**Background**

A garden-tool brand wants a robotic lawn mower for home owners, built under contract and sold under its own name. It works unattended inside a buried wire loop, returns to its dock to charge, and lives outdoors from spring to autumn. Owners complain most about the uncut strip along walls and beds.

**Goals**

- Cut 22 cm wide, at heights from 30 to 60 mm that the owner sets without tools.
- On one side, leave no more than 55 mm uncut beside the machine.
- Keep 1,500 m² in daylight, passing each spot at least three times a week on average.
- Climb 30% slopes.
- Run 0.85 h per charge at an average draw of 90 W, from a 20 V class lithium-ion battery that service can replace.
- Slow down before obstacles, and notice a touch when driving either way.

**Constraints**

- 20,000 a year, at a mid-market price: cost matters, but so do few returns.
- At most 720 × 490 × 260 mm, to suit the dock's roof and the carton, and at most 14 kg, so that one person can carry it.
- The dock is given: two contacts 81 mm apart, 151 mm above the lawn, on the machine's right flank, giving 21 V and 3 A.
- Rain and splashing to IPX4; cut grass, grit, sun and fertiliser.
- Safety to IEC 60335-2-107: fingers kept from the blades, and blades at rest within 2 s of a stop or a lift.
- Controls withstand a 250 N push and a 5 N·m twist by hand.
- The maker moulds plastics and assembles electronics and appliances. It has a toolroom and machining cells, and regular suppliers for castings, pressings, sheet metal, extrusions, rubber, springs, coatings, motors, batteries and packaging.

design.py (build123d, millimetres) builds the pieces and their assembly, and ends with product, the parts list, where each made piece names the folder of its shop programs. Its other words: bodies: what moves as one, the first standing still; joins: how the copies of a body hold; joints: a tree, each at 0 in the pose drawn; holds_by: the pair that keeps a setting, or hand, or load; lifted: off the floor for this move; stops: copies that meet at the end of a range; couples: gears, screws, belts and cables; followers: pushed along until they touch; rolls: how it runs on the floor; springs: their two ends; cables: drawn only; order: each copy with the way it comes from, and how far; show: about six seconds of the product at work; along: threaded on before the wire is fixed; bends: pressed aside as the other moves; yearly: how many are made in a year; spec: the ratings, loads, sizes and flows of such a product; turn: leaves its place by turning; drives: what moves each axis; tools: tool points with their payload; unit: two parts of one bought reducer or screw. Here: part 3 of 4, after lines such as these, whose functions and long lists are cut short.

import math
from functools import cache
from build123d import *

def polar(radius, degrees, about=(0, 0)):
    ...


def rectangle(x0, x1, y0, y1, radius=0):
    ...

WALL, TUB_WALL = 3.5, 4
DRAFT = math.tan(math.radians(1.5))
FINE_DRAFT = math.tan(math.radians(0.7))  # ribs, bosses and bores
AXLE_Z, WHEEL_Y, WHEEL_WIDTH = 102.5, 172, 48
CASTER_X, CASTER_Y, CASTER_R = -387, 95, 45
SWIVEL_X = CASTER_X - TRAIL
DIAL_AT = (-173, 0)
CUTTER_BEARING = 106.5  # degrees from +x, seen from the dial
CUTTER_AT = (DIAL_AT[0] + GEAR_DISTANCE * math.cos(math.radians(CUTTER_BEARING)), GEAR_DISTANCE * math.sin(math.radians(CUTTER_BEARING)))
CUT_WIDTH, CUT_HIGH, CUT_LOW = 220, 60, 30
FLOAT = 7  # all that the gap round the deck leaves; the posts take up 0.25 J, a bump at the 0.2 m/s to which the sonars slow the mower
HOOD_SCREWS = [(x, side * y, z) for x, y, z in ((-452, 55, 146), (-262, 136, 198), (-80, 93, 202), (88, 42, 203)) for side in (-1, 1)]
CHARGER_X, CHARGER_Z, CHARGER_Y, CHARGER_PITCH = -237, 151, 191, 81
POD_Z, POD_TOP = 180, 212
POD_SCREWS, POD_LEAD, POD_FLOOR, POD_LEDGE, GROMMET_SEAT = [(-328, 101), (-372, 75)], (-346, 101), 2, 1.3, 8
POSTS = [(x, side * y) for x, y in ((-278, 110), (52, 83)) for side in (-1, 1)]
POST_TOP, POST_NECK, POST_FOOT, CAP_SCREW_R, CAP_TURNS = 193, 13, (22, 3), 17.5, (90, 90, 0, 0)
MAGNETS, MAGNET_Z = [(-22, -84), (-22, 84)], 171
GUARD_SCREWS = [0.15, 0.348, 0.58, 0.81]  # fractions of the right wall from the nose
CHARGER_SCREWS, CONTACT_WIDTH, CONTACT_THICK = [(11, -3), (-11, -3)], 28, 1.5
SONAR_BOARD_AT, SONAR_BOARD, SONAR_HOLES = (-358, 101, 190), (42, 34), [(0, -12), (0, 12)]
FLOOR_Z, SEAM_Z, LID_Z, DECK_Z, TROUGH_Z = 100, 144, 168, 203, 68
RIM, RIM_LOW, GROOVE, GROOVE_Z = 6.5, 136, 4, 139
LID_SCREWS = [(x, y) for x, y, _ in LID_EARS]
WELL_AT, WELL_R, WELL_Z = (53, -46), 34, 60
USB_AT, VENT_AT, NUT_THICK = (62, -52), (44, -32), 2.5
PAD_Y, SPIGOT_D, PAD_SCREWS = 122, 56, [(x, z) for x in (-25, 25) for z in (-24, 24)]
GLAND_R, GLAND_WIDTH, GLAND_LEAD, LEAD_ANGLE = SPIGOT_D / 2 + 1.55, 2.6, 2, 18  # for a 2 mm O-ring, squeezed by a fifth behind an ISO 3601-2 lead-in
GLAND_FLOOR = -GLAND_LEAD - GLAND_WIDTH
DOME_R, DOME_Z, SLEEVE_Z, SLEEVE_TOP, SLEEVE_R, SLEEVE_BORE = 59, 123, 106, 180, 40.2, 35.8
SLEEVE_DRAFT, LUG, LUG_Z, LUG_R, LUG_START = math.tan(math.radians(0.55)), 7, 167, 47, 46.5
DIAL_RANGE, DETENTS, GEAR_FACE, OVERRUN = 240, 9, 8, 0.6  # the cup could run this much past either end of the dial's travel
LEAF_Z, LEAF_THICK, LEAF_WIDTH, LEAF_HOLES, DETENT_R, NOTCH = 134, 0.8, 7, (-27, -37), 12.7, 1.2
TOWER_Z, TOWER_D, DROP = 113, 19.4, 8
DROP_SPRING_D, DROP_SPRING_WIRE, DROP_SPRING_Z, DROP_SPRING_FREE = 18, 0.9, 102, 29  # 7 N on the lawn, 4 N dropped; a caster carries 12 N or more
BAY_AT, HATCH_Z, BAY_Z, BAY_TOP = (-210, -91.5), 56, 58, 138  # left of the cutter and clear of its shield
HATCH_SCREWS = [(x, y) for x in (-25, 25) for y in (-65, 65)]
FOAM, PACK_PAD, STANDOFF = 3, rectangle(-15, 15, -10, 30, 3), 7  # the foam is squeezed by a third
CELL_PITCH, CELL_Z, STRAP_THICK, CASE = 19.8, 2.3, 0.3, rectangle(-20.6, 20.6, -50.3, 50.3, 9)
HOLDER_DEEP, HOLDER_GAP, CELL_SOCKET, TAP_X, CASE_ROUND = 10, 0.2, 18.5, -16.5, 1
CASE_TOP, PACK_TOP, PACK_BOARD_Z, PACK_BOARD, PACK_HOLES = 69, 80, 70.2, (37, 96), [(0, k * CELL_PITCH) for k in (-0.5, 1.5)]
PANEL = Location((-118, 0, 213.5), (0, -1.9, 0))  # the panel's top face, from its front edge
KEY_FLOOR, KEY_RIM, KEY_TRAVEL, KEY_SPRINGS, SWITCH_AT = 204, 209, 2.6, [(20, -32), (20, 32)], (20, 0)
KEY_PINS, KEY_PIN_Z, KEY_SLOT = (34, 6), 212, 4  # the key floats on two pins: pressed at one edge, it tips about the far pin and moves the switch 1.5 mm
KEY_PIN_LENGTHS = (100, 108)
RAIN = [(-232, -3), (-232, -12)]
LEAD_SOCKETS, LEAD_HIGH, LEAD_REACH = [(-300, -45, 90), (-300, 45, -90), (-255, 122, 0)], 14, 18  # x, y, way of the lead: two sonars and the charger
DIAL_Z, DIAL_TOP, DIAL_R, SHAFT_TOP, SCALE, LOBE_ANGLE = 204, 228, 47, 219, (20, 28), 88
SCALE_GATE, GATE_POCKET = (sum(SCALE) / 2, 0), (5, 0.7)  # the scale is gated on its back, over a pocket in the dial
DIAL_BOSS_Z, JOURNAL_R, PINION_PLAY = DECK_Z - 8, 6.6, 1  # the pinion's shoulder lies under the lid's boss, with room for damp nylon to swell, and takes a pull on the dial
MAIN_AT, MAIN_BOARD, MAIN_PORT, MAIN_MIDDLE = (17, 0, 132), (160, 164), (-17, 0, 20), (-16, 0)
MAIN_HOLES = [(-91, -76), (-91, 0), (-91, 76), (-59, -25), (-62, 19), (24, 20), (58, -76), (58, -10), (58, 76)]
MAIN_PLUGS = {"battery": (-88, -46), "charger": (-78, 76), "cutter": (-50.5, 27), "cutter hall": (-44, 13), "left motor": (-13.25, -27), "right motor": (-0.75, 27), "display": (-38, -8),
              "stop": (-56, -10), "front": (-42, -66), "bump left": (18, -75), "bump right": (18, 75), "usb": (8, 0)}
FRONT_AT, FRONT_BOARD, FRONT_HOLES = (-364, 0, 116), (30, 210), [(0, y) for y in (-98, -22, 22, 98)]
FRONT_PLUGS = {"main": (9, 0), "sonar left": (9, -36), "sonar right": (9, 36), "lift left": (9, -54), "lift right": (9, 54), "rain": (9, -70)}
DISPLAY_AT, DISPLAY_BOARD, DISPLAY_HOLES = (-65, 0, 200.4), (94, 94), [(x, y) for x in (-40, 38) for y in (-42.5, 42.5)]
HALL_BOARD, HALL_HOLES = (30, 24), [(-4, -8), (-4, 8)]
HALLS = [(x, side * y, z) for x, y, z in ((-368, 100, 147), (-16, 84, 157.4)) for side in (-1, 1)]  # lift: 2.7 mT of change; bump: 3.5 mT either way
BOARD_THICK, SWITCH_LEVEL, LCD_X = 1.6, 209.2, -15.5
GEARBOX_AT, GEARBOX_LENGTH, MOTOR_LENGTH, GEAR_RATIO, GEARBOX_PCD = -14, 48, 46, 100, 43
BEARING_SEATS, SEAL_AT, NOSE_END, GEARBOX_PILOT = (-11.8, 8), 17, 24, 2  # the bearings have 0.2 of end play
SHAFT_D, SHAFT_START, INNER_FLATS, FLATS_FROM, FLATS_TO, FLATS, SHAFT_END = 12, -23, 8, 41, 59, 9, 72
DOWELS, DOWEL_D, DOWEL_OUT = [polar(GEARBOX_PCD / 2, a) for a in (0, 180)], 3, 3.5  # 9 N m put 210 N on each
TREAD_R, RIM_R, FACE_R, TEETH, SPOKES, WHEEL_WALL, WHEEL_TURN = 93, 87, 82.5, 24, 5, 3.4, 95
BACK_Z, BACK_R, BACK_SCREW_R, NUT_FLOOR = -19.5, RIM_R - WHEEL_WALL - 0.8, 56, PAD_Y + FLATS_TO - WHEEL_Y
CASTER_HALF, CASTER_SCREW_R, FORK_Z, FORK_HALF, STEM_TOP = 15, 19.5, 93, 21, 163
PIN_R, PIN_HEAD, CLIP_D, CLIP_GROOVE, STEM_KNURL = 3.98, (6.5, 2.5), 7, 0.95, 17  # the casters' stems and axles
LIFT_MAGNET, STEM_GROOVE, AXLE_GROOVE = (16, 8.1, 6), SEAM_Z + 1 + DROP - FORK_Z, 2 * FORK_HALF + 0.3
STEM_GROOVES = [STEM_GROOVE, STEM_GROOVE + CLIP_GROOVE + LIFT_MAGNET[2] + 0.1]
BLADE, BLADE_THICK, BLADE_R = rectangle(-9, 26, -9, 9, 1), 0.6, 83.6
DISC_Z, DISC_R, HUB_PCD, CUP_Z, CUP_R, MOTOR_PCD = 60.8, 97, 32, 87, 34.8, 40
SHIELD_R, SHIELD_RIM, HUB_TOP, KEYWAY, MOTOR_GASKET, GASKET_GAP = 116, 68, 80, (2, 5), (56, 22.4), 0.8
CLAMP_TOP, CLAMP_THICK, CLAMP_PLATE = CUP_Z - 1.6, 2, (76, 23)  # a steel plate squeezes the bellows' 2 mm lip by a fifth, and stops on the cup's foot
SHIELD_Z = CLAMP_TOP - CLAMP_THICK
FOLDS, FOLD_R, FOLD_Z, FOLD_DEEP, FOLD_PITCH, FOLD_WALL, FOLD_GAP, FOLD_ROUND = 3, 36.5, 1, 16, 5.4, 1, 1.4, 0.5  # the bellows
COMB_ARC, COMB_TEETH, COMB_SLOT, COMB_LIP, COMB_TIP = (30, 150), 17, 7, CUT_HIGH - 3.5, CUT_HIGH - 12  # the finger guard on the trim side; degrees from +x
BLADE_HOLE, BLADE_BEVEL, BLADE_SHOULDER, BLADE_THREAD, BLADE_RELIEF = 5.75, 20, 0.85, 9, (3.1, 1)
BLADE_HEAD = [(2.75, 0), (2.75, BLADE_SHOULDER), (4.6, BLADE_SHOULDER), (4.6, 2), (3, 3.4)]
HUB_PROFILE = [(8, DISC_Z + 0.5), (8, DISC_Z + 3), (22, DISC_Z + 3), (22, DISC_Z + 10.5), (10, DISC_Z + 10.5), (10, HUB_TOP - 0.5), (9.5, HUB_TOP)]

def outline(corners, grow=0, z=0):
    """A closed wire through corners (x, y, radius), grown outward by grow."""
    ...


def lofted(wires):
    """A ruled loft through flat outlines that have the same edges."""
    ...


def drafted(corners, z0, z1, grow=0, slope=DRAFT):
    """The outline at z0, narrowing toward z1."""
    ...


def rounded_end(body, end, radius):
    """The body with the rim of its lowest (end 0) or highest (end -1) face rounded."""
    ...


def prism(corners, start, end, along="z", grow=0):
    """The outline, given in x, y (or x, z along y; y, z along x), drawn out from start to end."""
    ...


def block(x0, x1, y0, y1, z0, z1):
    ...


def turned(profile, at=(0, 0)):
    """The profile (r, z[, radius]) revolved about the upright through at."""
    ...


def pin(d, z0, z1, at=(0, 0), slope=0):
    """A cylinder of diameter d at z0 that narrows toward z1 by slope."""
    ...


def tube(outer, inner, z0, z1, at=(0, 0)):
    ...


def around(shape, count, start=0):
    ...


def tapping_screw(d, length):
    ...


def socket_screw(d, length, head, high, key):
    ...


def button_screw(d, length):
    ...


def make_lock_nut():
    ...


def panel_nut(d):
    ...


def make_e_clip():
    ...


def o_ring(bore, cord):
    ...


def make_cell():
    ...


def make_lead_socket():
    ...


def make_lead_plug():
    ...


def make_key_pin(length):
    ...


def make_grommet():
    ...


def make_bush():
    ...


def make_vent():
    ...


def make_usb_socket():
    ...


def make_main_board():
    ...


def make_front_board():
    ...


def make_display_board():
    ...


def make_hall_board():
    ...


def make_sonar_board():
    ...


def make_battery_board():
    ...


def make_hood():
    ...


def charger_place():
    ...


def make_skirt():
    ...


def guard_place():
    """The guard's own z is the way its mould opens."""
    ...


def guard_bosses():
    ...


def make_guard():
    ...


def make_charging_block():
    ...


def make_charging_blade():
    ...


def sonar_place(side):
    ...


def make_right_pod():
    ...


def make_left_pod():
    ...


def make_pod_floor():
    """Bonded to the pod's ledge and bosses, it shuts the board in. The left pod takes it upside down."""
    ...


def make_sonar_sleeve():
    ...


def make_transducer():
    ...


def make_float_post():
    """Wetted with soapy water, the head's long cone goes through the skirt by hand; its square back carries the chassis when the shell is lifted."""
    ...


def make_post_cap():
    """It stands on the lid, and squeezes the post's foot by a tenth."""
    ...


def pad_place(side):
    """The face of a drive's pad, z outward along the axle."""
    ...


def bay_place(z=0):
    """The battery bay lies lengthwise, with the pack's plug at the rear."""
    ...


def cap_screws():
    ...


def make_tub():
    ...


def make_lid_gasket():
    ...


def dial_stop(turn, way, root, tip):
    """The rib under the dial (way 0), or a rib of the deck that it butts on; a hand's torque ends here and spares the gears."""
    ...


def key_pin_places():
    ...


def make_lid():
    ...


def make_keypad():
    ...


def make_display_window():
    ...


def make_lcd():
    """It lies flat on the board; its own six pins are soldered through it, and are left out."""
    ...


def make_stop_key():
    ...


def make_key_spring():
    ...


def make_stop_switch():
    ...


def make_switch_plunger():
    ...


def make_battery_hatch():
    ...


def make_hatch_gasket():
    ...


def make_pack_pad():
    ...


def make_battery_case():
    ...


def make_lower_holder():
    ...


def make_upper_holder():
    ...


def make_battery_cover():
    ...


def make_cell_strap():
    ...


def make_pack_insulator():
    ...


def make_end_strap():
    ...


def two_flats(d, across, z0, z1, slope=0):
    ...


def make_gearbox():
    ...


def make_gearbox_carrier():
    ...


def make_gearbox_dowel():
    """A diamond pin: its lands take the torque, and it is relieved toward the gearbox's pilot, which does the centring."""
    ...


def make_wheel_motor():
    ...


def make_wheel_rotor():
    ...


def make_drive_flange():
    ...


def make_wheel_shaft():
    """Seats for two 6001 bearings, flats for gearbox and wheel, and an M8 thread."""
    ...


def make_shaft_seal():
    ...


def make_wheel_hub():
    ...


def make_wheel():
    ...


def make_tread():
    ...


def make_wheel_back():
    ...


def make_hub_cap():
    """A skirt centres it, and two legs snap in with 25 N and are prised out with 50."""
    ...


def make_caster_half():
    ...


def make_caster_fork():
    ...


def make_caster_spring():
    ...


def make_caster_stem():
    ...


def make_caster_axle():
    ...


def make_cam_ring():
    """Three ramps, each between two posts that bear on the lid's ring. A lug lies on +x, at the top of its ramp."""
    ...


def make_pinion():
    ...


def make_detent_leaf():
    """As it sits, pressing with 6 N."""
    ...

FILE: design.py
def dial_body(depth=0):
    lobe = lambda x, half, z: Plane.YZ.offset(x) * outline([(-half - 2.2 + depth, DIAL_Z + 4), (half + 2.2 - depth, DIAL_Z + 4), (half - depth, z - depth * 1.3), (-half + depth, z - depth * 1.3)])
    with BuildPart() as body:
        add(turned([(0, DIAL_Z - depth), (DIAL_R - depth, DIAL_Z - depth), (DIAL_R - 0.3 - depth, DIAL_Z + 9 - depth), (31 - depth, DIAL_Z + 13 - depth),
                    (29.5 - depth, DIAL_TOP - depth * 1.5, 1), (0, DIAL_TOP - depth * 1.5)]))
        rim = turned([(0, DIAL_Z), (DIAL_R - 0.7 - depth, DIAL_Z), (DIAL_R - 1.2 - depth, DIAL_Z + 11 - depth / 2), (DIAL_R - 7 - depth, DIAL_TOP - 4), (0, DIAL_TOP + 4)])
        add(around(lofted([lobe(24, 8.5, DIAL_TOP + 0.2), lobe(DIAL_R, 7.5, DIAL_TOP - 9.5)]) & rim & pin(200, DIAL_Z, DIAL_TOP - 0.6 - depth * 1.5), 5, LOBE_ANGLE))
    return body.part


def make_dial():
    groove = lofted([Plane.YZ.offset(x) * outline([(-3, z), (3, z), (4, z + 6), (-4, z + 6)]) for x, z in ((31.5, DIAL_TOP - 4.6), (DIAL_R - 4, DIAL_TOP - 9.4))])
    with BuildPart() as dial:
        add(dial_body())
        add(dial_body(2.5), mode=Mode.SUBTRACT)
        add(around(groove, 5, LOBE_ANGLE), mode=Mode.SUBTRACT)
        add([pin(19, DIAL_TOP - 2, DIAL_Z - 0.7, slope=FINE_DRAFT), dial_stop(0, 0, DIAL_Z + 10, DIAL_Z + 0.5)])
        add([pin(2 * JOURNAL_R + 0.4, DIAL_Z - 1, SHAFT_TOP - 9, slope=DRAFT), two_flats(12.15, 9.26, SHAFT_TOP - 9, SHAFT_TOP, 0.0095), pin(4, SHAFT_TOP - 1, DIAL_TOP)], mode=Mode.SUBTRACT)
        add([pin(12, DIAL_TOP, SHAFT_TOP + 2.5, slope=DRAFT), pin(2 * SCALE[1] + 0.2, DIAL_TOP + 1, DIAL_TOP - 1.2)], mode=Mode.SUBTRACT)
        add(pin(GATE_POCKET[0], DIAL_TOP, DIAL_TOP - 1.2 - GATE_POCKET[1], SCALE_GATE, DRAFT), mode=Mode.SUBTRACT)
    return dial.part


def make_dial_scale():
    with BuildPart() as ring:
        add(tube(2 * SCALE[1], 2 * SCALE[0] + 0.2, 0, 1.6))
        for k in range(7):  # a tick for each 5 mm of cutting height
            add(Rot(0, 0, CUTTER_BEARING - DIAL_RANGE * k / 6) * block(SCALE[0] + 2 + 2 * (k % 2), SCALE[1] - 1, -0.6, 0.6, 1.2, 2), mode=Mode.SUBTRACT)
    return ring.part


def make_dial_cap():
    """A soft plug with a bead, pulled out to reach the dial's screw."""
    with BuildPart() as cap:
        add(turned([(0, 1.6), (SCALE[0], 1.6), (SCALE[0], 0), (5.9, 0), (5.9, -1.2), (6.2, -1.8), (6.2, -2.2), (5.5, -3), (4.4, -3), (4.3, 0), (0, 0)]))
    return cap.part


def make_motor_cup():
    top_r = CUP_R + SLEEVE_DRAFT * (SLEEVE_TOP - CUP_Z)
    lug = [(-LUG / 2 - 0.1, SLEEVE_TOP), (-LUG / 2 + 0.02, LUG_Z, LUG / 2 - 0.05), (LUG / 2 - 0.02, LUG_Z, LUG / 2 - 0.05), (LUG / 2 + 0.1, SLEEVE_TOP)]
    with BuildPart() as cup:
        add(pin(2 * top_r, SLEEVE_TOP, CUP_Z, slope=SLEEVE_DRAFT))
        add(around(prism(lug, 30, 60, "x") & pin(2 * LUG_R, SLEEVE_TOP, LUG_Z - 1, slope=DRAFT), 3))
        add(rounded_end(pin(2 * top_r - 5.6, SLEEVE_TOP, CUP_Z + WALL - GASKET_GAP, slope=SLEEVE_DRAFT), 0, 1.4), mode=Mode.SUBTRACT)
        add(around(pin(STANDOFF, CLAMP_TOP, CUP_Z + WALL, (MOTOR_PCD / 2, 0)), 6))  # motor and clamp plate bear on these, not on rubber
        add(turned([(28.6, CUP_Z), (28.8, CLAMP_TOP), (30.8, CLAMP_TOP), (31, CUP_Z)]))
        add(around(drafted(rectangle(top_r, LUG_R - 2.4, -1.1, 1.1), SLEEVE_TOP, LUG_Z + 4), 3), mode=Mode.SUBTRACT)
        add([pin(22.1, CUP_Z - 1, CUP_Z + 4), *around(pin(4.5, CLAMP_TOP, CUP_Z + 4, (MOTOR_PCD / 2, 0)), 6)], mode=Mode.SUBTRACT)
    return cup.part


def make_motor_gasket():
    with BuildPart() as gasket:
        add(tube(*MOTOR_GASKET, 0, 1))
        add(around(pin(STANDOFF + 0.8, 0, 1, (MOTOR_PCD / 2, 0)), 6), mode=Mode.SUBTRACT)
    return gasket.part


def make_cutter_motor():
    z = CUP_Z + WALL
    with BuildPart() as motor:
        add(turned([(5.05, z - 2), (11, z - 2), (11, z), (28.5, z), (28.5, z + 58), (27, z + 58), (26, z + 68), (0, z + 68), (0, z + 58), (14.3, z + 58), (14.3, z + 10), (5.05, z + 10)]))
        add(around(pin(4, z, z + 9, (MOTOR_PCD / 2, 0)), 6), mode=Mode.SUBTRACT)
    return motor.part


def make_cutter_rotor():
    z = CUP_Z + WALL
    with BuildPart() as rotor:
        add(turned([(0, DISC_Z + 9.5), (2.5, DISC_Z + 9.5), (2.5, DISC_Z + 1), (3.6, DISC_Z + 1), (3.99, DISC_Z + 1.4), (3.99, HUB_TOP), (5, HUB_TOP), (5, z + 10.2), (14, z + 10.2), (14, z + 57.8), (0, z + 57.8)]))
        add(block(3, 4.9, -0.98, 0.98, HUB_TOP - 9, HUB_TOP - 1))  # DIN 6885 key 2 x 2 x 8
    return rotor.part


def bellows_profile():
    """Inside and outside. The wall stays thin round each turn of the folds, so that the cutter's weight draws them out."""
    inside, outside = [], []
    for k in range(2 * FOLDS + 1):
        r, z, crest = FOLD_R + FOLD_DEEP * (k % 2), FOLD_Z + k * FOLD_PITCH / 2, FOLD_WALL * (k % 2)
        for face, at, grow in ((inside, r, FOLD_WALL - crest), (outside, r + FOLD_WALL, crest)):
            face += [(at, z + way * (FOLD_GAP / 2 + grow), FOLD_ROUND + grow) for way in (-1, 1)]
    cuff = [(41.4, 32), (41.4, 28.5), (40.2, 27.5), (40.2, 24.5), (41.4, 23.5), (41.4, 19)]
    return [(31.5, -2), (31.5, 0), (FOLD_R, 0), *inside[1:], (38.1, 19), (38.2, 32)], [*cuff, *outside[::-1], (41.4, 0), (41.4, -2)]


def make_bellows():
    inner, outer = bellows_profile()
    with BuildPart() as bellows:
        add(turned(inner + outer))
    return bellows.part


def make_clamp_plate():
    with BuildPart() as plate:
        with BuildSketch():
            Circle(CLAMP_PLATE[0] / 2)
            Circle(CLAMP_PLATE[1] / 2, mode=Mode.SUBTRACT)
            with PolarLocations(MOTOR_PCD / 2, 6):
                Circle(2.25, mode=Mode.SUBTRACT)
        extrude(amount=CLAMP_THICK)
    return plate.part


def shield_comb():
    """A lip that comes down past the blades, with teeth below it that let grass in and keep a 12 mm finger out."""
    start, end = COMB_ARC
    wall = [(SHIELD_R - 3.2, SHIELD_RIM), (SHIELD_R, SHIELD_RIM), (SHIELD_R - 0.2, COMB_TIP), (SHIELD_R - 3, COMB_TIP)]
    sector = [(0, 0), *(polar(2 * SHIELD_R, a) for a in (start, (start + end) / 2, end))]
    slot = [(-COMB_SLOT / 2 - 0.3, COMB_TIP - 1), (COMB_SLOT / 2 + 0.3, COMB_TIP - 1), (COMB_SLOT / 2, COMB_LIP, 2), (-COMB_SLOT / 2, COMB_LIP, 2)]
    pitch = (end - start + math.degrees(COMB_SLOT / SHIELD_R)) / COMB_TEETH
    with BuildPart() as comb:
        add(turned(wall))
        add(drafted(sector, SHIELD_RIM, COMB_TIP), mode=Mode.INTERSECT)
        add([Rot(0, 0, (start + end) / 2 + (k + 1 - COMB_TEETH / 2) * pitch) * prism(slot, SHIELD_R - 10, SHIELD_R + 10, "x") for k in range(COMB_TEETH - 1)], mode=Mode.SUBTRACT)
    return Rot(0, 0, -LUG_START) * comb.part


def make_shield():
    z = SHIELD_Z
    with BuildPart() as shield:
        add(turned([(11.5, z), (52, z), (SHIELD_R - 0.3, z - 2.5, 5), (SHIELD_R, SHIELD_RIM), (SHIELD_R - 3.2, SHIELD_RIM), (SHIELD_R - 3.4, z - 5.5, 2.5),
                    (52, z - 3), (29, z - 3), (28.7, z - 11.5), (26.9, z - 11.5), (26.6, z - 3), (11.5, z - 3)]))
        add(around(pin(4.5, z - 4, z + 1, (MOTOR_PCD / 2, 0)), 3, 60) + around(pin(8.4, z - 4, z + 1, (MOTOR_PCD / 2, 0)), 3), mode=Mode.SUBTRACT)
        add(around(drafted(rectangle(48, SHIELD_R - 2, -1, 1), z - 1.5, z - 9) - turned([(52, z - 1.5), (130, z - 4.5), (130, z), (52, z)]), 12, 30))
        add(shield_comb())
    return shield.part


def make_disc_hub():
    with BuildPart() as hub:
        add(turned([(4, DISC_Z + 0.5), *HUB_PROFILE, (4, HUB_TOP)]))
        add(around(pin(4, DISC_Z, HUB_TOP, (HUB_PCD / 2, 0)), 3, 60), mode=Mode.SUBTRACT)
        add(block(0, KEYWAY[1], -KEYWAY[0] / 2, KEYWAY[0] / 2, DISC_Z, HUB_TOP), mode=Mode.SUBTRACT)
    return hub.part


def make_cutting_disc():
    z = DISC_Z
    with BuildPart() as disc:
        add(turned([(8.05, z), (DISC_R, z), (DISC_R - 0.1, z + 6), (DISC_R - 2.6, z + 6), (DISC_R - 2.8, z + 3), (32.8, z + 3), (32.5, z + 15), (30.7, z + 15), (30.4, z + 3), (8.05, z + 3)]))
        add(around(drafted(rectangle(32, DISC_R - 1, -1.1, 1.1), z + 2, z + 6), 6))
        add(around(pin(11, z + 2, z + 9, (BLADE_R, 0), DRAFT), 3))
        add(around(turned([(0, z), (2.5, z), (2.5, z + 6), (2.15, z + 6), (2.1, z + 9), (0, z + 9)], (BLADE_R, 0)), 3), mode=Mode.SUBTRACT)
        add(around(pin(4.5, z - 1, z + 4, (HUB_PCD / 2, 0)), 3, 60), mode=Mode.SUBTRACT)
    return disc.part


def make_blade():
    half, land = BLADE[2][1], BLADE_THICK / math.tan(math.radians(BLADE_BEVEL))
    with BuildPart() as blade:
        add(prism(BLADE, 0, BLADE_THICK))
        add(prism([(-half, 0), (half, 0), (half - land, BLADE_THICK), (land - half, BLADE_THICK)], -20, 40, "x"), mode=Mode.INTERSECT)
        Cylinder(BLADE_HOLE / 2, 3, mode=Mode.SUBTRACT)
    return blade.part


def make_blade_screw():
    with BuildPart() as screw:
        add(turned([(0, -BLADE_THREAD), (1.5, -BLADE_THREAD), (2, 0.5 - BLADE_THREAD), (2, -BLADE_RELIEF[1]), (BLADE_RELIEF[0] / 2, -BLADE_RELIEF[1]),
                    (BLADE_RELIEF[0] / 2, 0), *BLADE_HEAD, (0, BLADE_HEAD[-1][1])]))
        with BuildSketch(Plane.XY.offset(BLADE_HEAD[-1][1])):
            RegularPolygon(1.25, 6, major_radius=False)
        extrude(amount=-1.8, mode=Mode.SUBTRACT)
    return screw.part


# ---------------------------------------------------------------- assembly

SIDES = (-1, 1)  # left, right
FLIP = Rot(180, 0, 0)
PACK = bay_place(HATCH_Z)
CUTTER = Location((*CUTTER_AT, 0), (0, 0, LUG_START))
DISC = Pos(*CUTTER_AT)
BLADES = [DISC * Rot(0, 0, 120 * k) * Pos(BLADE_R, 0, DISC_Z) for k in range(3)]
AXLES = [pad_place(side) * Rot(0, 0, WHEEL_TURN + 90 * (side + 1)) for side in SIDES]
GEARBOX_SCREWS = [pad_place(side) * Pos(*polar(GEARBOX_PCD / 2, a), GEARBOX_AT + 4) for side in SIDES for a in (45, 135, 225, 315)]
WHEELS = [axle * Pos(0, 0, WHEEL_Y - PAD_Y) for axle in AXLES]
SWIVELS = [Pos(SWIVEL_X, side * CASTER_Y) for side in SIDES]
HALVES = [Location((CASTER_X, side * CASTER_Y, CASTER_R), (turn, 0, 0)) for side in SIDES for turn in (90, -90)]
CELLS = [PACK * Pos(x, (k - 2) * CELL_PITCH, CELL_Z + 65 * (k % 2)) * Rot(180 * (k % 2), 0, 0) for k in range(5) for x in (-CELL_PITCH / 2, CELL_PITCH / 2)]
STRAP_LEVELS = (CELL_Z - STRAP_THICK, CELL_Z + 65)
LEADS = [Location((x, y, LID_Z), (0, 0, way)) for x, y, way in LEAD_SOCKETS]
SONAR_BOARDS = [Pos(SONAR_BOARD_AT[0], side * SONAR_BOARD_AT[1], SONAR_BOARD_AT[2]) for side in SIDES]

if __name__ == "__main__":
    flange, gearbox, carrier, motor, rotor, shaft = make_drive_flange(), make_gearbox(), make_gearbox_carrier(), make_wheel_motor(), make_wheel_rotor(), make_wheel_shaft()
    wheel, tread, back, cap, seal, nut = make_wheel(), make_tread(), make_wheel_back(), make_hub_cap(), make_shaft_seal(), make_lock_nut()
    fork, half, stem, axle, clip, bush = make_caster_fork(), make_caster_half(), make_caster_stem(), make_caster_axle(), make_e_clip(), make_bush()
    cell, strap, end_strap, post, post_cap, spring = make_cell(), make_cell_strap(), make_end_strap(), make_float_post(), make_post_cap(), make_key_spring()
    pod_floor, grommet, caster_spring, dowel = make_pod_floor(), make_grommet(), make_caster_spring(), make_gearbox_dowel()
    blade, blade_screw, contact, sleeve, transducer = make_blade(), make_blade_screw(), make_charging_blade(), make_sonar_sleeve(), make_transducer()
    hall_board, sonar_board, lead_socket, lead_plug, wheel_hub = make_hall_board(), make_sonar_board(), make_lead_socket(), make_lead_plug(), make_wheel_hub()
    washer_8, insert, m3 = tube(16, 8.4, 0, 1.6), tube(5, 4, -6, 0), socket_screw(3, 10, 5.5, 3, 2.5)
    assembly = Compound(children=[
        make_tub(),  # Tub-1
        Pos(0, 0, GROOVE_Z) * make_lid_gasket(),  # Lid gasket-1
        make_lid(),  # Lid-1
        *[Pos(*at, SEAM_Z + WALL) * tapping_screw(4.2, 16) for at in LID_SCREWS],  # Lid screw
        Pos(*USB_AT, WELL_Z) * make_usb_socket(),  # USB socket-1
        Pos(*USB_AT, WELL_Z + TUB_WALL) * panel_nut(20),  # Socket nut-1
        Pos(*VENT_AT, WELL_Z) * make_vent(),  # Vent-1
        Pos(*VENT_AT, WELL_Z + TUB_WALL) * panel_nut(10),  # Vent nut-1
        *[place * lead_socket for place in LEADS],  # Lead socket

        *[place * Pos(0, 0, -WALL - NUT_THICK) * panel_nut(8) for place in LEADS],  # Lead nut
        *[place * lead_plug for place in LEADS],  # Lead plug
        *[Pos(*at, DECK_Z - 12) * pin(3, 0, 16) for at in RAIN],  # Rain electrode
        *[Pos(*at, LID_Z) * post for at in POSTS],  # Float post
        *[Location((*at, LID_Z), (0, 0, turn)) * post_cap for at, turn in zip(POSTS, CAP_TURNS)],  # Post cap
        *[Pos(*at, LID_Z + POST_FOOT[1]) * tapping_screw(3.5, 13) for at in cap_screws()],  # Post screw
        # shell
        make_skirt(),  # Skirt-1
        make_hood(),  # Hood-1
        *[Pos(x, y, z - WALL) * FLIP * tapping_screw(3.5, 13) for x, y, z in HOOD_SCREWS],  # Hood screw
        guard_place() * make_guard(),  # Side guard-1
        *[place * Pos(0, 0, -WALL - 0.04) * FLIP * tapping_screw(2.9, 9.5) for place in guard_bosses()],  # Guard screw
        charger_place() * make_charging_block(),  # Charging block-1
        *[charger_place() * Location((x, CONTACT_THICK / 2, 0), (90, 0, 0)) * contact for x in (-CHARGER_PITCH / 2, CHARGER_PITCH / 2)],  # Charging blade
        *[charger_place() * Pos(*at, -WALL - 0.85) * tube(9, 3.2, 0, 0.8) for at in CHARGER_SCREWS],  # Block washer
        *[charger_place() * Pos(*at, -WALL - 0.85) * FLIP * tapping_screw(2.9, 6.5) for at in CHARGER_SCREWS],  # Block screw
        make_left_pod(),  # Left pod-1
        make_right_pod(),  # Right pod-1
        *[place * pod_floor for place in (Pos(0, 0, POD_Z + POD_FLOOR) * FLIP, Pos(0, 0, POD_Z))],  # Pod floor
        *[Pos(POD_LEAD[0], side * POD_LEAD[1], POD_Z) * grommet for side in SIDES],  # Pod grommet
        *[Pos(x, side * y, POD_Z - WALL) * FLIP * tapping_screw(3.5, 13) for side in SIDES for x, y in POD_SCREWS],  # Pod screw
        *[sonar_place(side) * sleeve for side in SIDES],  # Sonar sleeve
        *[sonar_place(side) * transducer for side in SIDES],  # Transducer
        *[place * sonar_board for place in SONAR_BOARDS],  # Sonar board
        *[place * Pos(*at) * FLIP * tapping_screw(2.2, 6.5) for place in SONAR_BOARDS for at in SONAR_HOLES],  # Sonar screw
        *[Pos(*at, MAGNET_Z) * pin(10, 0, 3) for at in MAGNETS],  # Bump magnet
        # panel
        PANEL * make_keypad(),  # Keypad-1
        PANEL * Pos(0, 0, -1) * make_display_window(),  # Display window-1
        Pos(*DISPLAY_AT) * make_display_board(),  # Display board-1
        Pos(*DISPLAY_AT) * Pos(LCD_X, 0, BOARD_THICK) * make_lcd(),  # LCD-1
        *[Pos(*DISPLAY_AT) * Pos(*at) * FLIP * tapping_screw(2.9, 9.5) for at in DISPLAY_HOLES],  # Display screw
        make_stop_key(),  # Stop key-1
        key_pin_places()[0] * make_key_pin(KEY_PIN_LENGTHS[0]),  # Key pin-1
        key_pin_places()[1] * make_key_pin(KEY_PIN_LENGTHS[1]),  # Front key pin-1
        *[Pos(*at, KEY_FLOOR) * spring for at in KEY_SPRINGS],  # Key spring
        Pos(*SWITCH_AT, KEY_FLOOR) * make_stop_switch(),  # Stop switch-1
        Pos(*SWITCH_AT, KEY_FLOOR) * make_switch_plunger(),  # Switch plunger-1
        Pos(*SWITCH_AT, KEY_FLOOR - WALL - NUT_THICK) * panel_nut(12),  # Switch nut-1
        # boards
        Pos(*MAIN_AT) * make_main_board(),  # Main board-1
        *[Pos(*MAIN_AT) * Pos(*at, BOARD_THICK) * tapping_screw(2.9, 9.5) for at in MAIN_HOLES],  # Main board screw
        Pos(*FRONT_AT) * make_front_board(),  # Coil board-1
        *[Pos(*FRONT_AT) * Pos(*at, BOARD_THICK) * tapping_screw(2.9, 9.5) for at in FRONT_HOLES],  # Coil board screw
        *[Pos(*at) * Pos(0, 0, BOARD_THICK) * FLIP * hall_board for at in HALLS],  # Hall board
        *[Pos(*at) * Pos(*hole) * FLIP * tapping_screw(2.2, 6.5) for at in HALLS for hole in HALL_HOLES],  # Hall screw
        # battery
        PACK * make_battery_case(),  # Battery case-1
        PACK * make_battery_cover(),  # Battery cover-1
        *[place * cell for place in CELLS],  # Cell
        PACK * Location((0, 0, CELL_Z + HOLDER_GAP), (0, 180, 0)) * make_lower_holder(),  # Lower holder-1
        PACK * Pos(0, 0, CELL_Z + 65 - HOLDER_GAP) * make_upper_holder(),  # Upper holder-1
        *[PACK * Pos(0, (k - 1.5) * CELL_PITCH, STRAP_LEVELS[k % 2]) * strap for k in range(4)],  # Cell strap
        *[PACK * Pos(0, y * CELL_PITCH, z) * end_strap for y, z in zip((2, -2), STRAP_LEVELS)],  # End strap
        PACK * Pos(0, 0, STRAP_LEVELS[1] + STRAP_THICK) * make_pack_insulator(),  # Pack insulator-1
        PACK * Pos(0, 0, PACK_BOARD_Z) * make_battery_board(),  # Battery board-1
        *[PACK * Pos(*at, PACK_BOARD_Z + BOARD_THICK) * tapping_screw(2.2, 6.5) for at in PACK_HOLES],  # Battery board screw
        PACK * Pos(0, 0, PACK_TOP) * make_pack_pad(),  # Pack pad-1
        PACK * make_battery_hatch(),  # Battery hatch-1
        PACK * Pos(0, 0, -0.5) * make_hatch_gasket(),  # Hatch gasket-1
        *[bay_place(BAY_Z) * Pos(*at) * FLIP * insert for at in HATCH_SCREWS],  # Hatch insert
        *[PACK * Pos(*at, -WALL) * FLIP * button_screw(4, 12) for at in HATCH_SCREWS],  # Hatch screw
        # drives
        *[pad_place(side) * flange for side in SIDES],  # Drive flange
        *[pad_place(side) * Pos(0, 0, GLAND_FLOOR + GLAND_WIDTH / 2) * o_ring(SPIGOT_D - 0.4, 2) for side in SIDES],  # Flange O-ring
        *[pad_place(side) * Pos(*at, 4) * tapping_screw(4.2, 16) for side in SIDES for at in PAD_SCREWS],  # Flange screw
        *[pad_place(side) * gearbox for side in SIDES],  # Gearbox
        *[pad_place(side) * motor for side in SIDES],  # Wheel motor
        *[pad_place(side) * rotor for side in SIDES],  # Wheel rotor
        *[place * carrier for place in AXLES],  # Gearbox carrier
        *[pad_place(side) * Pos(*at, GEARBOX_AT) * dowel for side in SIDES for at in DOWELS],  # Gearbox dowel
        *[place * tube(5.6, 3, 0, 0.5) for place in GEARBOX_SCREWS],  # Sealing washer
        *[place * Pos(0, 0, 0.5) * m3 for place in GEARBOX_SCREWS],  # Gearbox screw
        *[place * shaft for place in AXLES],  # Wheel shaft
        *[pad_place(side) * Pos(0, 0, z) * tube(28, 17.2, 0, 8) for side in SIDES for z in BEARING_SEATS],  # Wheel bearing outer
        *[pad_place(side) * Pos(0, 0, z) * tube(17.1, 12, 0, 8) for side in SIDES for z in BEARING_SEATS],  # Wheel bearing inner
        *[pad_place(side) * Pos(0, 0, SEAL_AT) * seal for side in SIDES],  # Shaft seal
        *[place * wheel for place in WHEELS],  # Wheel
        *[place * Pos(0, 0, FLATS_FROM) * wheel_hub for place in AXLES],  # Wheel hub
        *[place * tread for place in WHEELS],  # Tread
        *[place * back for place in WHEELS],  # Wheel back
        *[place * Pos(*polar(BACK_SCREW_R, (k + 0.5) * 360 / SPOKES), BACK_Z - WALL) * FLIP * tapping_screw(2.9, 9.5) for place in WHEELS for k in range(SPOKES)],  # Back screw
        *[place * Pos(0, 0, NUT_FLOOR) * washer_8 for place in WHEELS],  # Wheel washer
        *[place * Pos(0, 0, NUT_FLOOR + 1.6) * nut for place in WHEELS],  # Wheel nut
        *[place * Pos(0, 0, WHEEL_WIDTH / 2) * cap for place in WHEELS],  # Hub cap
        # casters
        *[place * end * bush for place in SWIVELS for end in (Pos(0, 0, TOWER_Z), Pos(0, 0, SEAM_Z) * FLIP)],  # Caster bush
        *[place * fork for place in SWIVELS],  # Caster fork
        *[place * Pos(0, 0, DROP_SPRING_Z) * caster_spring for place in SWIVELS],  # Caster spring
        *[place * Pos(0, 0, FORK_Z) * stem for place in SWIVELS],  # Caster stem
        *[place * Pos(0, 0, FORK_Z + z + 0.02) * clip for place in SWIVELS for z in STEM_GROOVES],  # Stem clip
        *[place * Pos(0, 0, FORK_Z + STEM_GROOVE + CLIP_GROOVE) * tube(*LIFT_MAGNET[:2], 0, LIFT_MAGNET[2]) for place in SWIVELS],  # Lift magnet
        *[place * half for place in HALVES],  # Caster half
        *[place * Pos(*polar(CASTER_SCREW_R, 90 + 120 * k), 10) * tapping_screw(2.9, 19) for place in HALVES for k in range(3)],  # Caster screw
        *[place * Pos(0, 0, CASTER_HALF - 7) * tube(22, 12.6, 0, 7) for place in HALVES],  # Caster bearing outer
        *[place * Pos(0, 0, CASTER_HALF - 7) * tube(12.5, 8, 0, 7) for place in HALVES],  # Caster bearing inner
        *[place * Pos(0, 0, CASTER_HALF) * tube(15, 8.4, 0, 1.5) for place in HALVES],  # Caster washer
        *[place * Pos(0, 0, FORK_HALF + 0.05) * FLIP * axle for place in HALVES[::2]],  # Caster axle
        *[place * Pos(0, 0, FORK_HALF + 0.03 - AXLE_GROOVE) * FLIP * clip for place in HALVES[::2]],  # Axle clip
        # height setting
        CUTTER * make_cam_ring(),  # Cam ring-1
        Pos(*DIAL_AT) * make_pinion(),  # Pinion-1
        Location((DIAL_AT[0] - DETENT_R, 0, LEAF_Z), (0, 0, 90)) * make_detent_leaf(),  # Detent leaf-1
        *[Pos(DIAL_AT[0] - DETENT_R, y, LEAF_Z + LEAF_THICK) * tapping_screw(2.9, 9.5) for y in LEAF_HOLES],  # Leaf screw
        Pos(*DIAL_AT, DECK_Z - 1.5) * o_ring(13, 2),  # Dial O-ring-1
        Pos(*DIAL_AT) * make_dial(),  # Dial-1
        Pos(*DIAL_AT, SHAFT_TOP + 2.5) * tapping_screw(3.5, 13),  # Dial screw-1
        Pos(*DIAL_AT, DIAL_TOP - 1.2) * make_dial_scale(),  # Dial scale-1
        Pos(*DIAL_AT, DIAL_TOP - 1.2) * make_dial_cap(),  # Dial cap-1
        # cutter
        CUTTER * make_motor_cup(),  # Motor cup-1
        CUTTER * Pos(0, 0, CUP_Z + WALL - 0.5 - GASKET_GAP / 2) * make_motor_gasket(),  # Motor gasket-1
        CUTTER * make_cutter_motor(),  # Cutter motor-1
        DISC * make_cutter_rotor(),  # Cutter rotor-1
        CUTTER * Pos(0, 0, SHIELD_Z) * make_clamp_plate(),  # Clamp plate-1
        *[CUTTER * Pos(*polar(MOTOR_PCD / 2, 120 * k), SHIELD_Z) * FLIP * button_screw(4, 14) for k in range(3)],  # Motor screw
        CUTTER * Pos(0, 0, CUP_Z) * make_bellows(),  # Bellows-1
        CUTTER * Pos(0, 0, CUP_Z + 26) * o_ring(80.2, 2),  # Garter spring-1
        CUTTER * make_shield(),  # Shield-1
        *[CUTTER * Pos(*polar(MOTOR_PCD / 2, 60 + 120 * k), SHIELD_Z - 3) * FLIP * button_screw(4, 16) for k in range(3)],  # Shield screw
        DISC * make_disc_hub(),  # Disc hub-1
        DISC * Pos(0, 0, DISC_Z - 0.5) * tube(10, 5.3, 0, 1),  # Hub washer-1
        DISC * Pos(0, 0, DISC_Z - 0.5) * FLIP * button_screw(5, 8),  # Hub screw-1
        DISC * make_cutting_disc(),  # Cutting disc-1
        *[DISC * Pos(*polar(HUB_PCD / 2, 60 + 120 * k), DISC_Z) * FLIP * button_screw(4, 10) for k in range(3)],  # Disc screw
        *[place * FLIP * insert for place in BLADES],  # Blade insert
        *[place * Pos(0, 0, 0.02 - BLADE_SHOULDER) * blade for place in BLADES],  # Blade
        *[place * FLIP * blade_screw for place in BLADES],  # Blade screw
    ])

# ---------------------------------------------------------------- product

X, Y, Z = (1, 0, 0), (0, 1, 0), (0, 0, 1)
UP, DOWN, AHEAD = Z, (0, 0, -1), (-1, 0, 0)
HANDS = {"left": -1, "right": 1}
BLACK, WHITE, RED = "#262628 plastic", "#f2f2f2 plastic", "#d8232a plastic"
GEARMOTOR = "brushless motor 18 V 25 W with Hall sensors and 42 mm planetary gearbox 100:1"
CUTTER_MOTOR = "brushless motor 57 mm 18 V 80 W 2800 rpm with Hall sensors and thermistor"
STOP_SWITCH = "sealed push-button switch 12 mm IP67 24 V 2 A, two break contacts"


def made(name, material, finish, **more):
    return {name: {"folder": name.lower().replace(" ", "_"), "material": material, "finish": finish, **more}}


def bought(standard, *names, **more):
    return {name: {"bought": standard, **more} for name in names}


def outdoors(standard, *names):
    return bought(standard, *names, finish="stainless steel")


def thread(male, d, pitch, start, end, at=(0, 0)):
    return {"male": male, "d": d, "pitch": pitch, "from": [*at, start], "to": [*at, end]}


def copies(name, count, of=0):
    """The copies of a piece that belong to set number of, with count in each set."""
    return [f"{name}-{of * count + k + 1}" for k in range(count)]


def put(names, way=None, travel=0):
    return {"put": names if isinstance(names, list) else [names], **({"from": list(way), "travel": travel} if way else {})}


def group(name, *steps):
    return {"group": name, "steps": list(steps)}


def way_of(place, local=Z):
    return tuple((place * Pos(*local)).position - place.position)


def against(way):
    return tuple(-c for c in way)


def cable(d, start, end, *points, finish="black rubber"):
    """A lead that leaves along start and arrives along end; a point lies on the chassis unless it names its body."""
    bodies = [p[0] if isinstance(p[0], str) else "chassis" for p in points]
    places = [Vector(*p[-3:]) for p in points]
    ways = [start, *(tuple(((b - a).normalized() + (c - b).normalized()).normalized()) for a, b, c in zip(places, places[1:], places[2:])), end]
    return {"d": d, "finish": finish, "through": [[body, list(place), list(way)] for body, place, way in zip(bodies, places, ways)]}


def plug(board, at, high=BOARD_THICK):
    return (board[0] + at[0], board[1] + at[1], board[2] + high)


def drive_steps(k, hand):
    out = (0, HANDS[hand], 0)
    inner = against(out)
    bearing = lambda n: [f"Wheel bearing {ring}-{2 * k + n}" for ring in ("outer", "inner")]
    return [group(f"{hand} gearmotor", put([f"{name}-{k + 1}" for name in ("Gearbox", "Gearbox carrier", "Wheel motor", "Wheel rotor")]), put(copies("Gearbox dowel", 2, k), out, 10)),
            group(f"{hand} shaft", put(f"Wheel shaft-{k + 1}"), put(bearing(2), out, 70)),  # pressed on by its inner ring, and then into the flange by its outer ring
            group(f"{hand} drive", put(f"Drive flange-{k + 1}"), put(f"Shaft seal-{k + 1}", inner, 45), put(f"@{hand} shaft", inner, 95), put(bearing(1), inner, 30),
                  put(f"Flange O-ring-{k + 1}", inner, 30), put(f"@{hand} gearmotor", inner, 20),
                  put(copies("Sealing washer", 4, k), out, 45), put(copies("Gearbox screw", 4, k), out, 45)),
            put(f"@{hand} drive", out, 140), put(copies("Flange screw", 4, k), out, 30)]


def wheel_steps(k, hand):
    out = (0, HANDS[hand], 0)
    return [group(f"{hand} wheel", put(f"Wheel-{k + 1}"), {"put": [f"Tread-{k + 1}"], "in_place": "poured"},  # the tread is injection-moulded onto the wheel
                  put(f"Wheel hub-{k + 1}", against(out), 35), put(f"Wheel back-{k + 1}", against(out), 20), put(copies("Back screw", SPOKES, k), against(out), 20)),
            put(f"@{hand} wheel", out, 60), put(f"Wheel washer-{k + 1}", out, 30), put(f"Wheel nut-{k + 1}", out, 30), put(f"Hub cap-{k + 1}", out, 20)]


def caster_steps(k, hand):
    a, b = 2 * k + 1, 2 * k + 2
    left, right = (0, -1, 0), Y
    bearing = lambda n: [f"Caster bearing outer-{n}", f"Caster bearing inner-{n}"]
    return [group(f"{hand} caster wheel", put(f"Caster half-{a}"), put(f"Caster half-{b}", right, 20), put(copies("Caster screw", 3, a - 1), left, 30), put(copies("Caster screw", 3, b - 1), right, 30),
                  put(bearing(a), left, 15), put(bearing(b), right, 15), put(f"Caster washer-{a}", left, 10), put(f"Caster washer-{b}", right, 10)),
            group(f"{hand} caster", put(f"Caster fork-{k + 1}"), put(f"Caster stem-{k + 1}", DOWN, 142), put(f"@{hand} caster wheel", DOWN, 70), put(f"Caster axle-{k + 1}", left, 55), put(f"Axle clip-{k + 1}", AHEAD, 30),
                  put(f"Caster spring-{k + 1}", UP, 65)),
            put(f"@{hand} caster", DOWN, 115), put(f"Stem clip-{a}", AHEAD, 25), put(f"Lift magnet-{k + 1}", UP, 20), put(f"Stem clip-{b}", AHEAD, 25)]


def pod_steps(k, hand):
    inside = against(way_of(sonar_place(HANDS[hand])))
    return [group(f"{hand} sonar", put(f"Sonar sleeve-{k + 1}"), put(f"Transducer-{k + 1}", inside, 15)),
            group(f"{hand} pod floor", put(f"Pod floor-{k + 1}"), put(f"Pod grommet-{k + 1}", UP, 10)),
            group(f"{hand} pod", put(f"{hand.title()} pod-1"), {"put": [f"@{hand} sonar"], "path": [[5 * c for c in inside], [0, 0, -35]]}, put(f"Sonar board-{k + 1}", DOWN, 25), put(copies("Sonar screw", 2, k), DOWN, 25),
                  put(f"@{hand} pod floor", DOWN, 10))]


main_plug = {name: plug(MAIN_AT, at) for name, at in MAIN_PLUGS.items()}
front_plug = {name: plug(FRONT_AT, at) for name, at in FRONT_PLUGS.items()}
in_pack = lambda *point: tuple((PACK * Pos(*point)).position)
beside = lambda point, *shift: tuple(Vector(point) + Vector(shift))
above = lambda point, high=9: beside(point, 0, 0, high)
lead_end = [tuple((place * Pos(LEAD_REACH, 0, LEAD_HIGH)).position) for place in LEADS]
lead_root = [(x, y, LID_Z - 8) for x, y, _ in LEAD_SOCKETS]
WIRES = [(-2, "red rubber"), (0, "white rubber"), (2, "black rubber")]  # supply, signal and return of a Hall board
MOTOR_TOP, MOTOR_END = CUP_Z + WALL + 68, PAD_Y + GEARBOX_AT - GEARBOX_LENGTH - MOTOR_LENGTH

product = {
    "name": "Robotic lawn mower, 22 cm cut",
    "yearly": 20000,
    "pieces": {
        **made("Tub", "PP-GF30", BLACK), **made("Lid", "PC-ABS", BLACK), **made("Lid gasket", "foam", "grey rubber"),
        **made("Hood", "ASA", WHITE), **made("Skirt", "PC-ABS", BLACK), **made("Side guard", "PP", RED), **made("Float post", "rubber EPDM", "black rubber"), **made("Post cap", "PA6-GF30", BLACK),
        **made("Charging block", "PC-ABS", RED), **made("Charging blade", "brass C260", "nickel"),
        **made("Left pod", "ASA", BLACK), **made("Right pod", "ASA", BLACK), **made("Pod floor", "ABS", BLACK), **made("Sonar sleeve", "rubber EPDM", "black rubber"),
        **made("Keypad", "TPU", "#3a3a3e plastic"), **made("Display window", "PC", "clear"), **made("Stop key", "ASA", RED), **made("Key spring", "stainless steel 304", "stainless steel"),
        **{name: piece for board in ("Main", "Coil", "Display", "Hall", "Sonar", "Battery") for name, piece in made(f"{board} board", "FR4", "green").items()},
        **made("Battery case", "PC-ABS V0", BLACK), **made("Battery cover", "PC-ABS V0", BLACK), **made("Cell strap", "steel DC01", "nickel"), **made("End strap", "steel DC01", "nickel"),
        **made("Lower holder", "PC-ABS V0", BLACK), **made("Upper holder", "PC-ABS V0", BLACK), **made("Pack insulator", "PC", "black plastic"), **made("Battery hatch", "PP-GF30", BLACK),
        **made("Hatch gasket", "foam", "black rubber"), **made("Pack pad", "foam", "black rubber"),  # closed-cell EPDM foam
        **made("Drive flange", "aluminium A380", "aluminium"), **made("Wheel shaft", "stainless steel 303", "stainless steel", threads=[thread(True, 8, 1.25, FLATS_TO + 2, SHAFT_END)]),
        **made("Wheel", "PP", BLACK), **made("Wheel hub", "aluminium A380", "aluminium"), **made("Tread", "TPE", RED), **made("Wheel back", "PP", BLACK), **made("Hub cap", "PP", BLACK),
        **made("Caster fork", "PA6-GF30", BLACK), **made("Caster half", "PP", BLACK), **made("Caster stem", "stainless steel 304", "stainless steel"), **made("Caster axle", "stainless steel 304", "stainless steel"),
        **made("Caster spring", "stainless steel 304", "stainless steel"), **made("Clamp plate", "stainless steel 304", "stainless steel"),
        **made("Cam ring", "acetal (POM)", "white plastic"), **made("Pinion", "PA6", "white plastic"), **made("Detent leaf", "stainless spring steel 301", "stainless steel", flexible=True),
        **made("Dial", "ASA", BLACK), **made("Dial scale", "ASA", RED), **made("Dial cap", "TPE", BLACK),
        **made("Motor cup", "PA6-GF30", BLACK), **made("Motor gasket", "rubber EPDM", "black rubber"), **made("Bellows", "rubber EPDM", "black rubber", flexible=True), **made("Shield", "PP", BLACK),
        **made("Disc hub", "aluminium 6061-T6", "aluminium"), **made("Cutting disc", "PA6-GF30", BLACK), **made("Blade", "stainless steel 420", "stainless steel"),
        **made("Blade screw", "stainless steel 304", "stainless steel", threads=[thread(True, 4, 0.7, -BLADE_THREAD, -BLADE_RELIEF[1])]),
        **bought(GEARMOTOR, "Gearbox", finish="steel", grams=370, threads=[thread(False, 3, 0.5, GEARBOX_AT, GEARBOX_AT - 8, polar(GEARBOX_PCD / 2, a)) for a in (45, 135, 225, 315)]),
        **bought(GEARMOTOR, "Gearbox carrier", finish="steel", grams=90), **bought(GEARMOTOR, "Wheel motor", finish="blackened steel", grams=250), **bought(GEARMOTOR, "Wheel rotor", finish="steel", grams=85),
        **bought(CUTTER_MOTOR, "Cutter motor", finish="aluminium", grams=560, threads=[thread(False, 4, 0.7, CUP_Z + WALL, CUP_Z + WALL + 9, polar(MOTOR_PCD / 2, 60 * k)) for k in range(6)]),
        **bought(CUTTER_MOTOR, "Cutter rotor", finish="steel", grams=210, threads=[thread(False, 5, 0.8, DISC_Z + 1, DISC_Z + 9.5)]),
        **bought(STOP_SWITCH, "Stop switch", finish="black plastic", grams=5, threads=[thread(True, 12, 0.75, -14, 0)]), **bought(STOP_SWITCH, "Switch plunger", finish="black plastic", grams=1),
        **bought("closed ultrasonic transducer 16 mm 40 kHz", "Transducer", finish="aluminium", grams=4),
        **bought("graphic LCD module 128 x 64, 3.3 V, SPI, with solder pins", "LCD", finish="#202a28 plastic", grams=22),
        **bought("sealed USB panel socket 20 mm with rubber cap", "USB socket", finish="black plastic", grams=14, threads=[thread(True, 20, 1, 18, 0)]),
        **bought("sealed screw-in vent M10 with PTFE membrane", "Vent", finish="black plastic", grams=1, threads=[thread(True, 10, 1, 8, 0)]),
        **{f"{name} nut": {"bought": f"panel nut M{d} x {pitch}", "material": "brass C360", "finish": "nickel", "grams": d / 7, "threads": [thread(False, d, pitch, 0, NUT_THICK)]}
           for name, d, pitch in (("Socket", 20, 1), ("Vent", 10, 1), ("Switch", 12, 0.75), ("Lead", 8, 0.5))},
        **bought("sealed M8 panel socket IP67, 4 A, with its gasket", "Lead socket", material="brass C360", finish="nickel", grams=5, threads=[thread(True, 8, 0.5, -8, 0)]),  # 4 poles for a sonar, 3 for the charger
        **bought("sealed M8 angle plug IP67, 4 A, moulded on its lead", "Lead plug", finish="black plastic", grams=6),
        **bought("sealing grommet 4 x 8 x 2", "Pod grommet", material="rubber EPDM", finish="black rubber", grams=0.3),
        **{name: {"bought": f"knurled hinge pin 3 x {length}", "material": "stainless steel 304", "finish": "stainless steel", "grams": 0.056 * length}
           for name, length in zip(("Key pin", "Front key pin"), KEY_PIN_LENGTHS)},
        **bought("radial shaft seal 12 x 22 x 5", "Shaft seal", material="rubber NBR", finish="black rubber", grams=2),
        **bought("flanged plain bush 8 x 10 x 9", "Caster bush", material="acetal (POM)", finish="grey plastic", grams=0.5),
        **bought("garter spring 80 x 2", "Garter spring", material="stainless steel 304", finish="stainless steel", grams=3),
        **bought("DIN 433 washer 8.4 x 15 x 1.5", "Caster washer", material="stainless steel 304", finish="stainless steel", grams=1.4),
        **bought("aluminium sealing washer 3 x 5.6 x 0.5", "Sealing washer", material="aluminium 1050-H14", finish="aluminium", grams=0.02),
        **bought("diamond locating pin 3 x 8, hardened and ground", "Gearbox dowel", material="bearing steel 100Cr6", finish="steel", grams=0.4),
        **bought("DIN 9021 washer 3.2 x 9 x 0.8", "Block washer", material="stainless steel 304", finish="stainless steel", grams=0.4),
        **bought("lithium-ion cell 18650, 3.6 V 2.5 Ah, in its steel can", "Cell", material="steel DC01", finish="nickel", grams=46), **bought("MAGNET 10x3", "Bump magnet"),
        **bought("neodymium ring magnet 16 x 8.1 x 6, N42, nickel plated", "Lift magnet", finish="nickel", grams=6.7),
        **{f"{place} bearing {ring}": {"bought": f"ball bearing {size}-2RS", "material": "bearing steel 100Cr6", "finish": "steel", "grams": grams * share}
           for place, size, grams in (("Wheel", 6001, 21), ("Caster", 608, 12)) for ring, share in (("outer", 0.7), ("inner", 0.3))},
        **bought("ORING 55.6x2", "Flange O-ring"), **bought("ORING 13x2", "Dial O-ring"), **bought("INSERT M4x6", "Hatch insert", "Blade insert"),
        **bought("TAPPING 2.9x9.5", "Display screw", "Main board screw", "Coil board screw", "Leaf screw"), **bought("TAPPING 2.2x6.5", "Hall screw", "Battery board screw"),
        # what the weather reaches is stainless
        **outdoors(f"DIN6799 {CLIP_D}", "Stem clip", "Axle clip"), **outdoors("ISO2338 3x16", "Rain electrode"),
        **outdoors("TAPPING 4.2x16", "Lid screw", "Flange screw"), **outdoors("TAPPING 3.5x13", "Post screw", "Hood screw", "Pod screw", "Dial screw"), **outdoors("TAPPING 2.9x19", "Caster screw"),
        **outdoors("TAPPING 2.9x9.5", "Guard screw", "Back screw"), **outdoors("TAPPING 2.9x6.5", "Block screw"), **outdoors("TAPPING 2.2x6.5", "Sonar screw"),
        **outdoors("ISO7040 M8", "Wheel nut"), **outdoors("ISO7089 M8", "Wheel washer"), **outdoors("ISO7089 M5", "Hub washer"), **outdoors("ISO7380 M4x12", "Hatch screw"),
        # these, and the blade screws, go in with thread locker, which is left out
        **outdoors("ISO4762 M3x10", "Gearbox screw"), **outdoors("ISO7380 M4x14", "Motor screw"), **outdoors("ISO7380 M4x16", "Shield screw"),
        **outdoors("ISO7380 M4x10", "Disc screw"), **outdoors("ISO7380 M5x8", "Hub screw")},
    "bodies": {
        "chassis": [],
        "shell": ["Skirt-1", "Hood-1", "Side guard-1", "Charging block-1", "Left pod-1", "Right pod-1", *copies("Hood screw", len(HOOD_SCREWS)), *copies("Guard screw", len(GUARD_SCREWS)),
                  *copies("Pod screw", 4), *copies("Sonar screw", 4),
                  *(copy for name in ("Charging blade", "Block washer", "Block screw", "Sonar sleeve", "Transducer", "Sonar board", "Pod floor", "Pod grommet", "Bump magnet") for copy in copies(name, 2))],
        **{f"{hand} wheel": [*(f"{name}-{k + 1}" for name in ("Wheel", "Tread", "Wheel hub", "Wheel back", "Wheel washer", "Wheel nut", "Hub cap", "Wheel shaft", "Gearbox carrier")),
                             *copies("Back screw", SPOKES, k), *copies("Wheel bearing inner", 2, k)] for k, hand in enumerate(HANDS)},
        **{f"{hand} rotor": [f"Wheel rotor-{k + 1}"] for k, hand in enumerate(HANDS)},
        **{f"{hand} caster": [*(f"{name}-{k + 1}" for name in ("Caster fork", "Caster stem", "Lift magnet", "Caster axle", "Axle clip")),
                              *copies("Stem clip", 2, k), *copies("Caster bearing inner", 2, k), *copies("Caster washer", 2, k)] for k, hand in enumerate(HANDS)},
        **{f"{hand} caster wheel": [*copies("Caster half", 2, k), *copies("Caster screw", 6, k), *copies("Caster bearing outer", 2, k)] for k, hand in enumerate(HANDS)},
        "dial": ["Pinion-1", "Dial-1", "Dial screw-1", "Dial scale-1", "Dial cap-1"],
        "cam": ["Cam ring-1"],
        "cutter": ["Motor cup-1", "Motor gasket-1", "Cutter motor-1", "Clamp plate-1", "Shield-1", *copies("Motor screw", 3), *copies("Shield screw", 3)],
        "disc": ["Cutter rotor-1", "Disc hub-1", "Hub washer-1", "Hub screw-1", "Cutting disc-1", *copies("Disc screw", 3), *copies("Blade insert", 3), *copies("Blade screw", 3)],
        **{f"blade {k}": [f"Blade-{k}"] for k in (1, 2, 3)},
        "stop key": ["Stop key-1"],
        "plunger": ["Switch plunger-1"]},

    "joins": [
        *([copy, piece, "press"] for piece, inserts in (("Tub-1", copies("Hatch insert", 4)), ("Cutting disc-1", copies("Blade insert", 3))) for copy in inserts),  # knurled, and melted in
        *([copy, "Tub-1", "press"] for copy in copies("Caster bush", 4)),
        *([f"Lead plug-{k}", f"Lead socket-{k}", "press"] for k in (1, 2, 3)),  # pushed in and held by the plug's coupling nut
        ["Key pin-1", "Lid-1", "press"], ["Front key pin-1", "Lid-1", "press"], *([copy, "Lid-1", "glue"] for copy in copies("Rain electrode", 2)),
        ["Keypad-1", "Lid-1", "glue"], ["Display window-1", "Lid-1", "glue"], ["LCD-1", "Display board-1", "solder"],
        *([copy, "Skirt-1", "glue"] for copy in copies("Bump magnet", 2)),
        *([copy, "Charging block-1", "press"] for copy in copies("Charging blade", 2)),  # their shoulders are also trapped between block and skirt
        ["Battery cover-1", "Battery case-1", "weld"],  # ultrasonic; the straps are spot-welded
        *([f"Cell strap-{k + 1}", f"Cell-{2 * k + n}", "weld"] for k in range(4) for n in (1, 2, 3, 4)),
        *([f"End strap-{k}", f"Cell-{n}", "weld"] for k, n in ((1, 9), (1, 10), (2, 1), (2, 2))),
        ["Pack insulator-1", "Cell strap-2", "glue"], ["Pack pad-1", "Battery cover-1", "glue"],  # both self-adhesive
        *(join for k, hand in enumerate(HANDS) for join in [
            [f"Sonar sleeve-{k + 1}", f"{hand.title()} pod-1", "press"], [f"Transducer-{k + 1}", f"Sonar sleeve-{k + 1}", "press"],
            [f"Pod floor-{k + 1}", f"{hand.title()} pod-1", "glue"], [f"Pod grommet-{k + 1}", f"Pod floor-{k + 1}", "press"], *([copy, f"Gearbox-{k + 1}", "press"] for copy in copies("Gearbox dowel", 2, k)),
            [f"Shaft seal-{k + 1}", f"Drive flange-{k + 1}", "press"], [f"Tread-{k + 1}", f"Wheel-{k + 1}", "overmould"], [f"Hub cap-{k + 1}", f"Wheel-{k + 1}", "snap"],
            *([copy, f"Drive flange-{k + 1}", "press"] for copy in copies("Wheel bearing outer", 2, k)), *([copy, f"Wheel shaft-{k + 1}", "press"] for copy in copies("Wheel bearing inner", 2, k)),
            [f"Caster stem-{k + 1}", f"Caster fork-{k + 1}", "press"]]),
        *([f"Caster bearing outer-{k}", f"Caster half-{k}", "press"] for k in (1, 2, 3, 4)),  # a light push; shoulder, washer and fork keep them in
        ["Dial scale-1", "Dial-1", "glue"], ["Dial cap-1", "Dial-1", "press"],
        ["Garter spring-1", "Bellows-1", "clamp"], ["Bellows-1", "Tub-1", "press"]],  # the cuff is stretched over the tub's sleeve
    "joints": [
        *(joint for hand, side in HANDS.items() for joint in [
            {"name": f"{hand} wheel", "type": "hinge", "on": "chassis", "moves": f"{hand} wheel", "at": [0, side * WHEEL_Y, AXLE_Z], "axis": list(Y)},
            {"name": f"{hand} rotor", "type": "hinge", "on": "chassis", "moves": f"{hand} rotor", "at": [0, side * (MOTOR_END + MOTOR_LENGTH / 2), AXLE_Z], "axis": list(Y)},
            {"name": f"{hand} caster", "type": "turn-slide", "on": "chassis", "moves": f"{hand} caster", "at": [SWIVEL_X, side * CASTER_Y, TOWER_Z], "axis": list(Z),
             "range": {"slide": [-DROP, 0], "turn": [-180, 180]}, "lifted": True},  # it swivels without end
            {"name": f"{hand} caster wheel", "type": "hinge", "on": f"{hand} caster", "moves": f"{hand} caster wheel", "at": [CASTER_X, side * CASTER_Y, CASTER_R], "axis": list(Y)}]),
        # The shell doesn't slide: its four rubber posts lean over, any way, with about 10 N a mm, and centre it again. Only the way that is sensed and stopped is a joint
        {"name": "float", "type": "slide", "on": "chassis", "moves": "shell", "at": [POSTS[0][0], 0, POST_TOP], "axis": list(X), "range": [-FLOAT, FLOAT]},
        {"name": "dial", "type": "hinge", "on": "chassis", "moves": "dial", "at": [*DIAL_AT, DECK_Z], "axis": list(Z), "range": [0, DIAL_RANGE], "holds_by": ["Detent leaf-1", "Pinion-1"]},
        {"name": "cam", "type": "hinge", "on": "chassis", "moves": "cam", "at": [*CUTTER_AT, DOME_Z], "axis": list(Z)},
        {"name": "cutting height", "type": "slide", "on": "chassis", "moves": "cutter", "at": [*CUTTER_AT, DOME_Z], "axis": list(Z), "range": [CUT_LOW - CUT_HIGH - OVERRUN, OVERRUN]},
        {"name": "spindle", "type": "hinge", "on": "cutter", "moves": "disc", "at": [*CUTTER_AT, CUP_Z], "axis": list(Z)},
        *({"name": f"blade {k + 1}", "type": "hinge", "on": "disc", "moves": f"blade {k + 1}", "at": list(place.position), "axis": list(Z)} for k, place in enumerate(BLADES)),
        {"name": "stop key", "type": "slide", "on": "chassis", "moves": "stop key", "at": [*SWITCH_AT, KEY_PIN_Z], "axis": list(Z), "range": [-KEY_TRAVEL, 0]},  # it can also tip in its slots
        {"name": "stop switch", "type": "slide", "on": "chassis", "moves": "plunger", "at": [*SWITCH_AT, KEY_FLOOR], "axis": list(Z), "range": [-2.4, 0]}],
    "stops": [
        *({"joint": "float", "at": at, "between": ["Skirt-1", "Lid-1"]} for at in (-FLOAT, FLOAT)),
        *({"joint": f"{hand} caster.slide", "at": at, "between": [copy, f"Caster bush-{2 * k + n}"]}
          for k, hand in enumerate(HANDS) for at, copy, n in ((0, f"Caster fork-{k + 1}", 1), (-DROP, f"Stem clip-{2 * k + 1}", 2))),
        *({"joint": "dial", "at": at, "between": ["Dial-1", "Lid-1"]} for at in (0, DIAL_RANGE)),
        {"joint": "cutting height", "at": OVERRUN, "between": ["Motor cup-1", "Lid-1"]}, {"joint": "cutting height", "at": CUT_LOW - CUT_HIGH - OVERRUN, "between": ["Motor cup-1", "Tub-1"]},
        {"joint": "stop key", "at": 0, "between": ["Stop key-1", "Key pin-1"]}, {"joint": "stop key", "at": -KEY_TRAVEL, "between": ["Stop key-1", "Lid-1"]}],
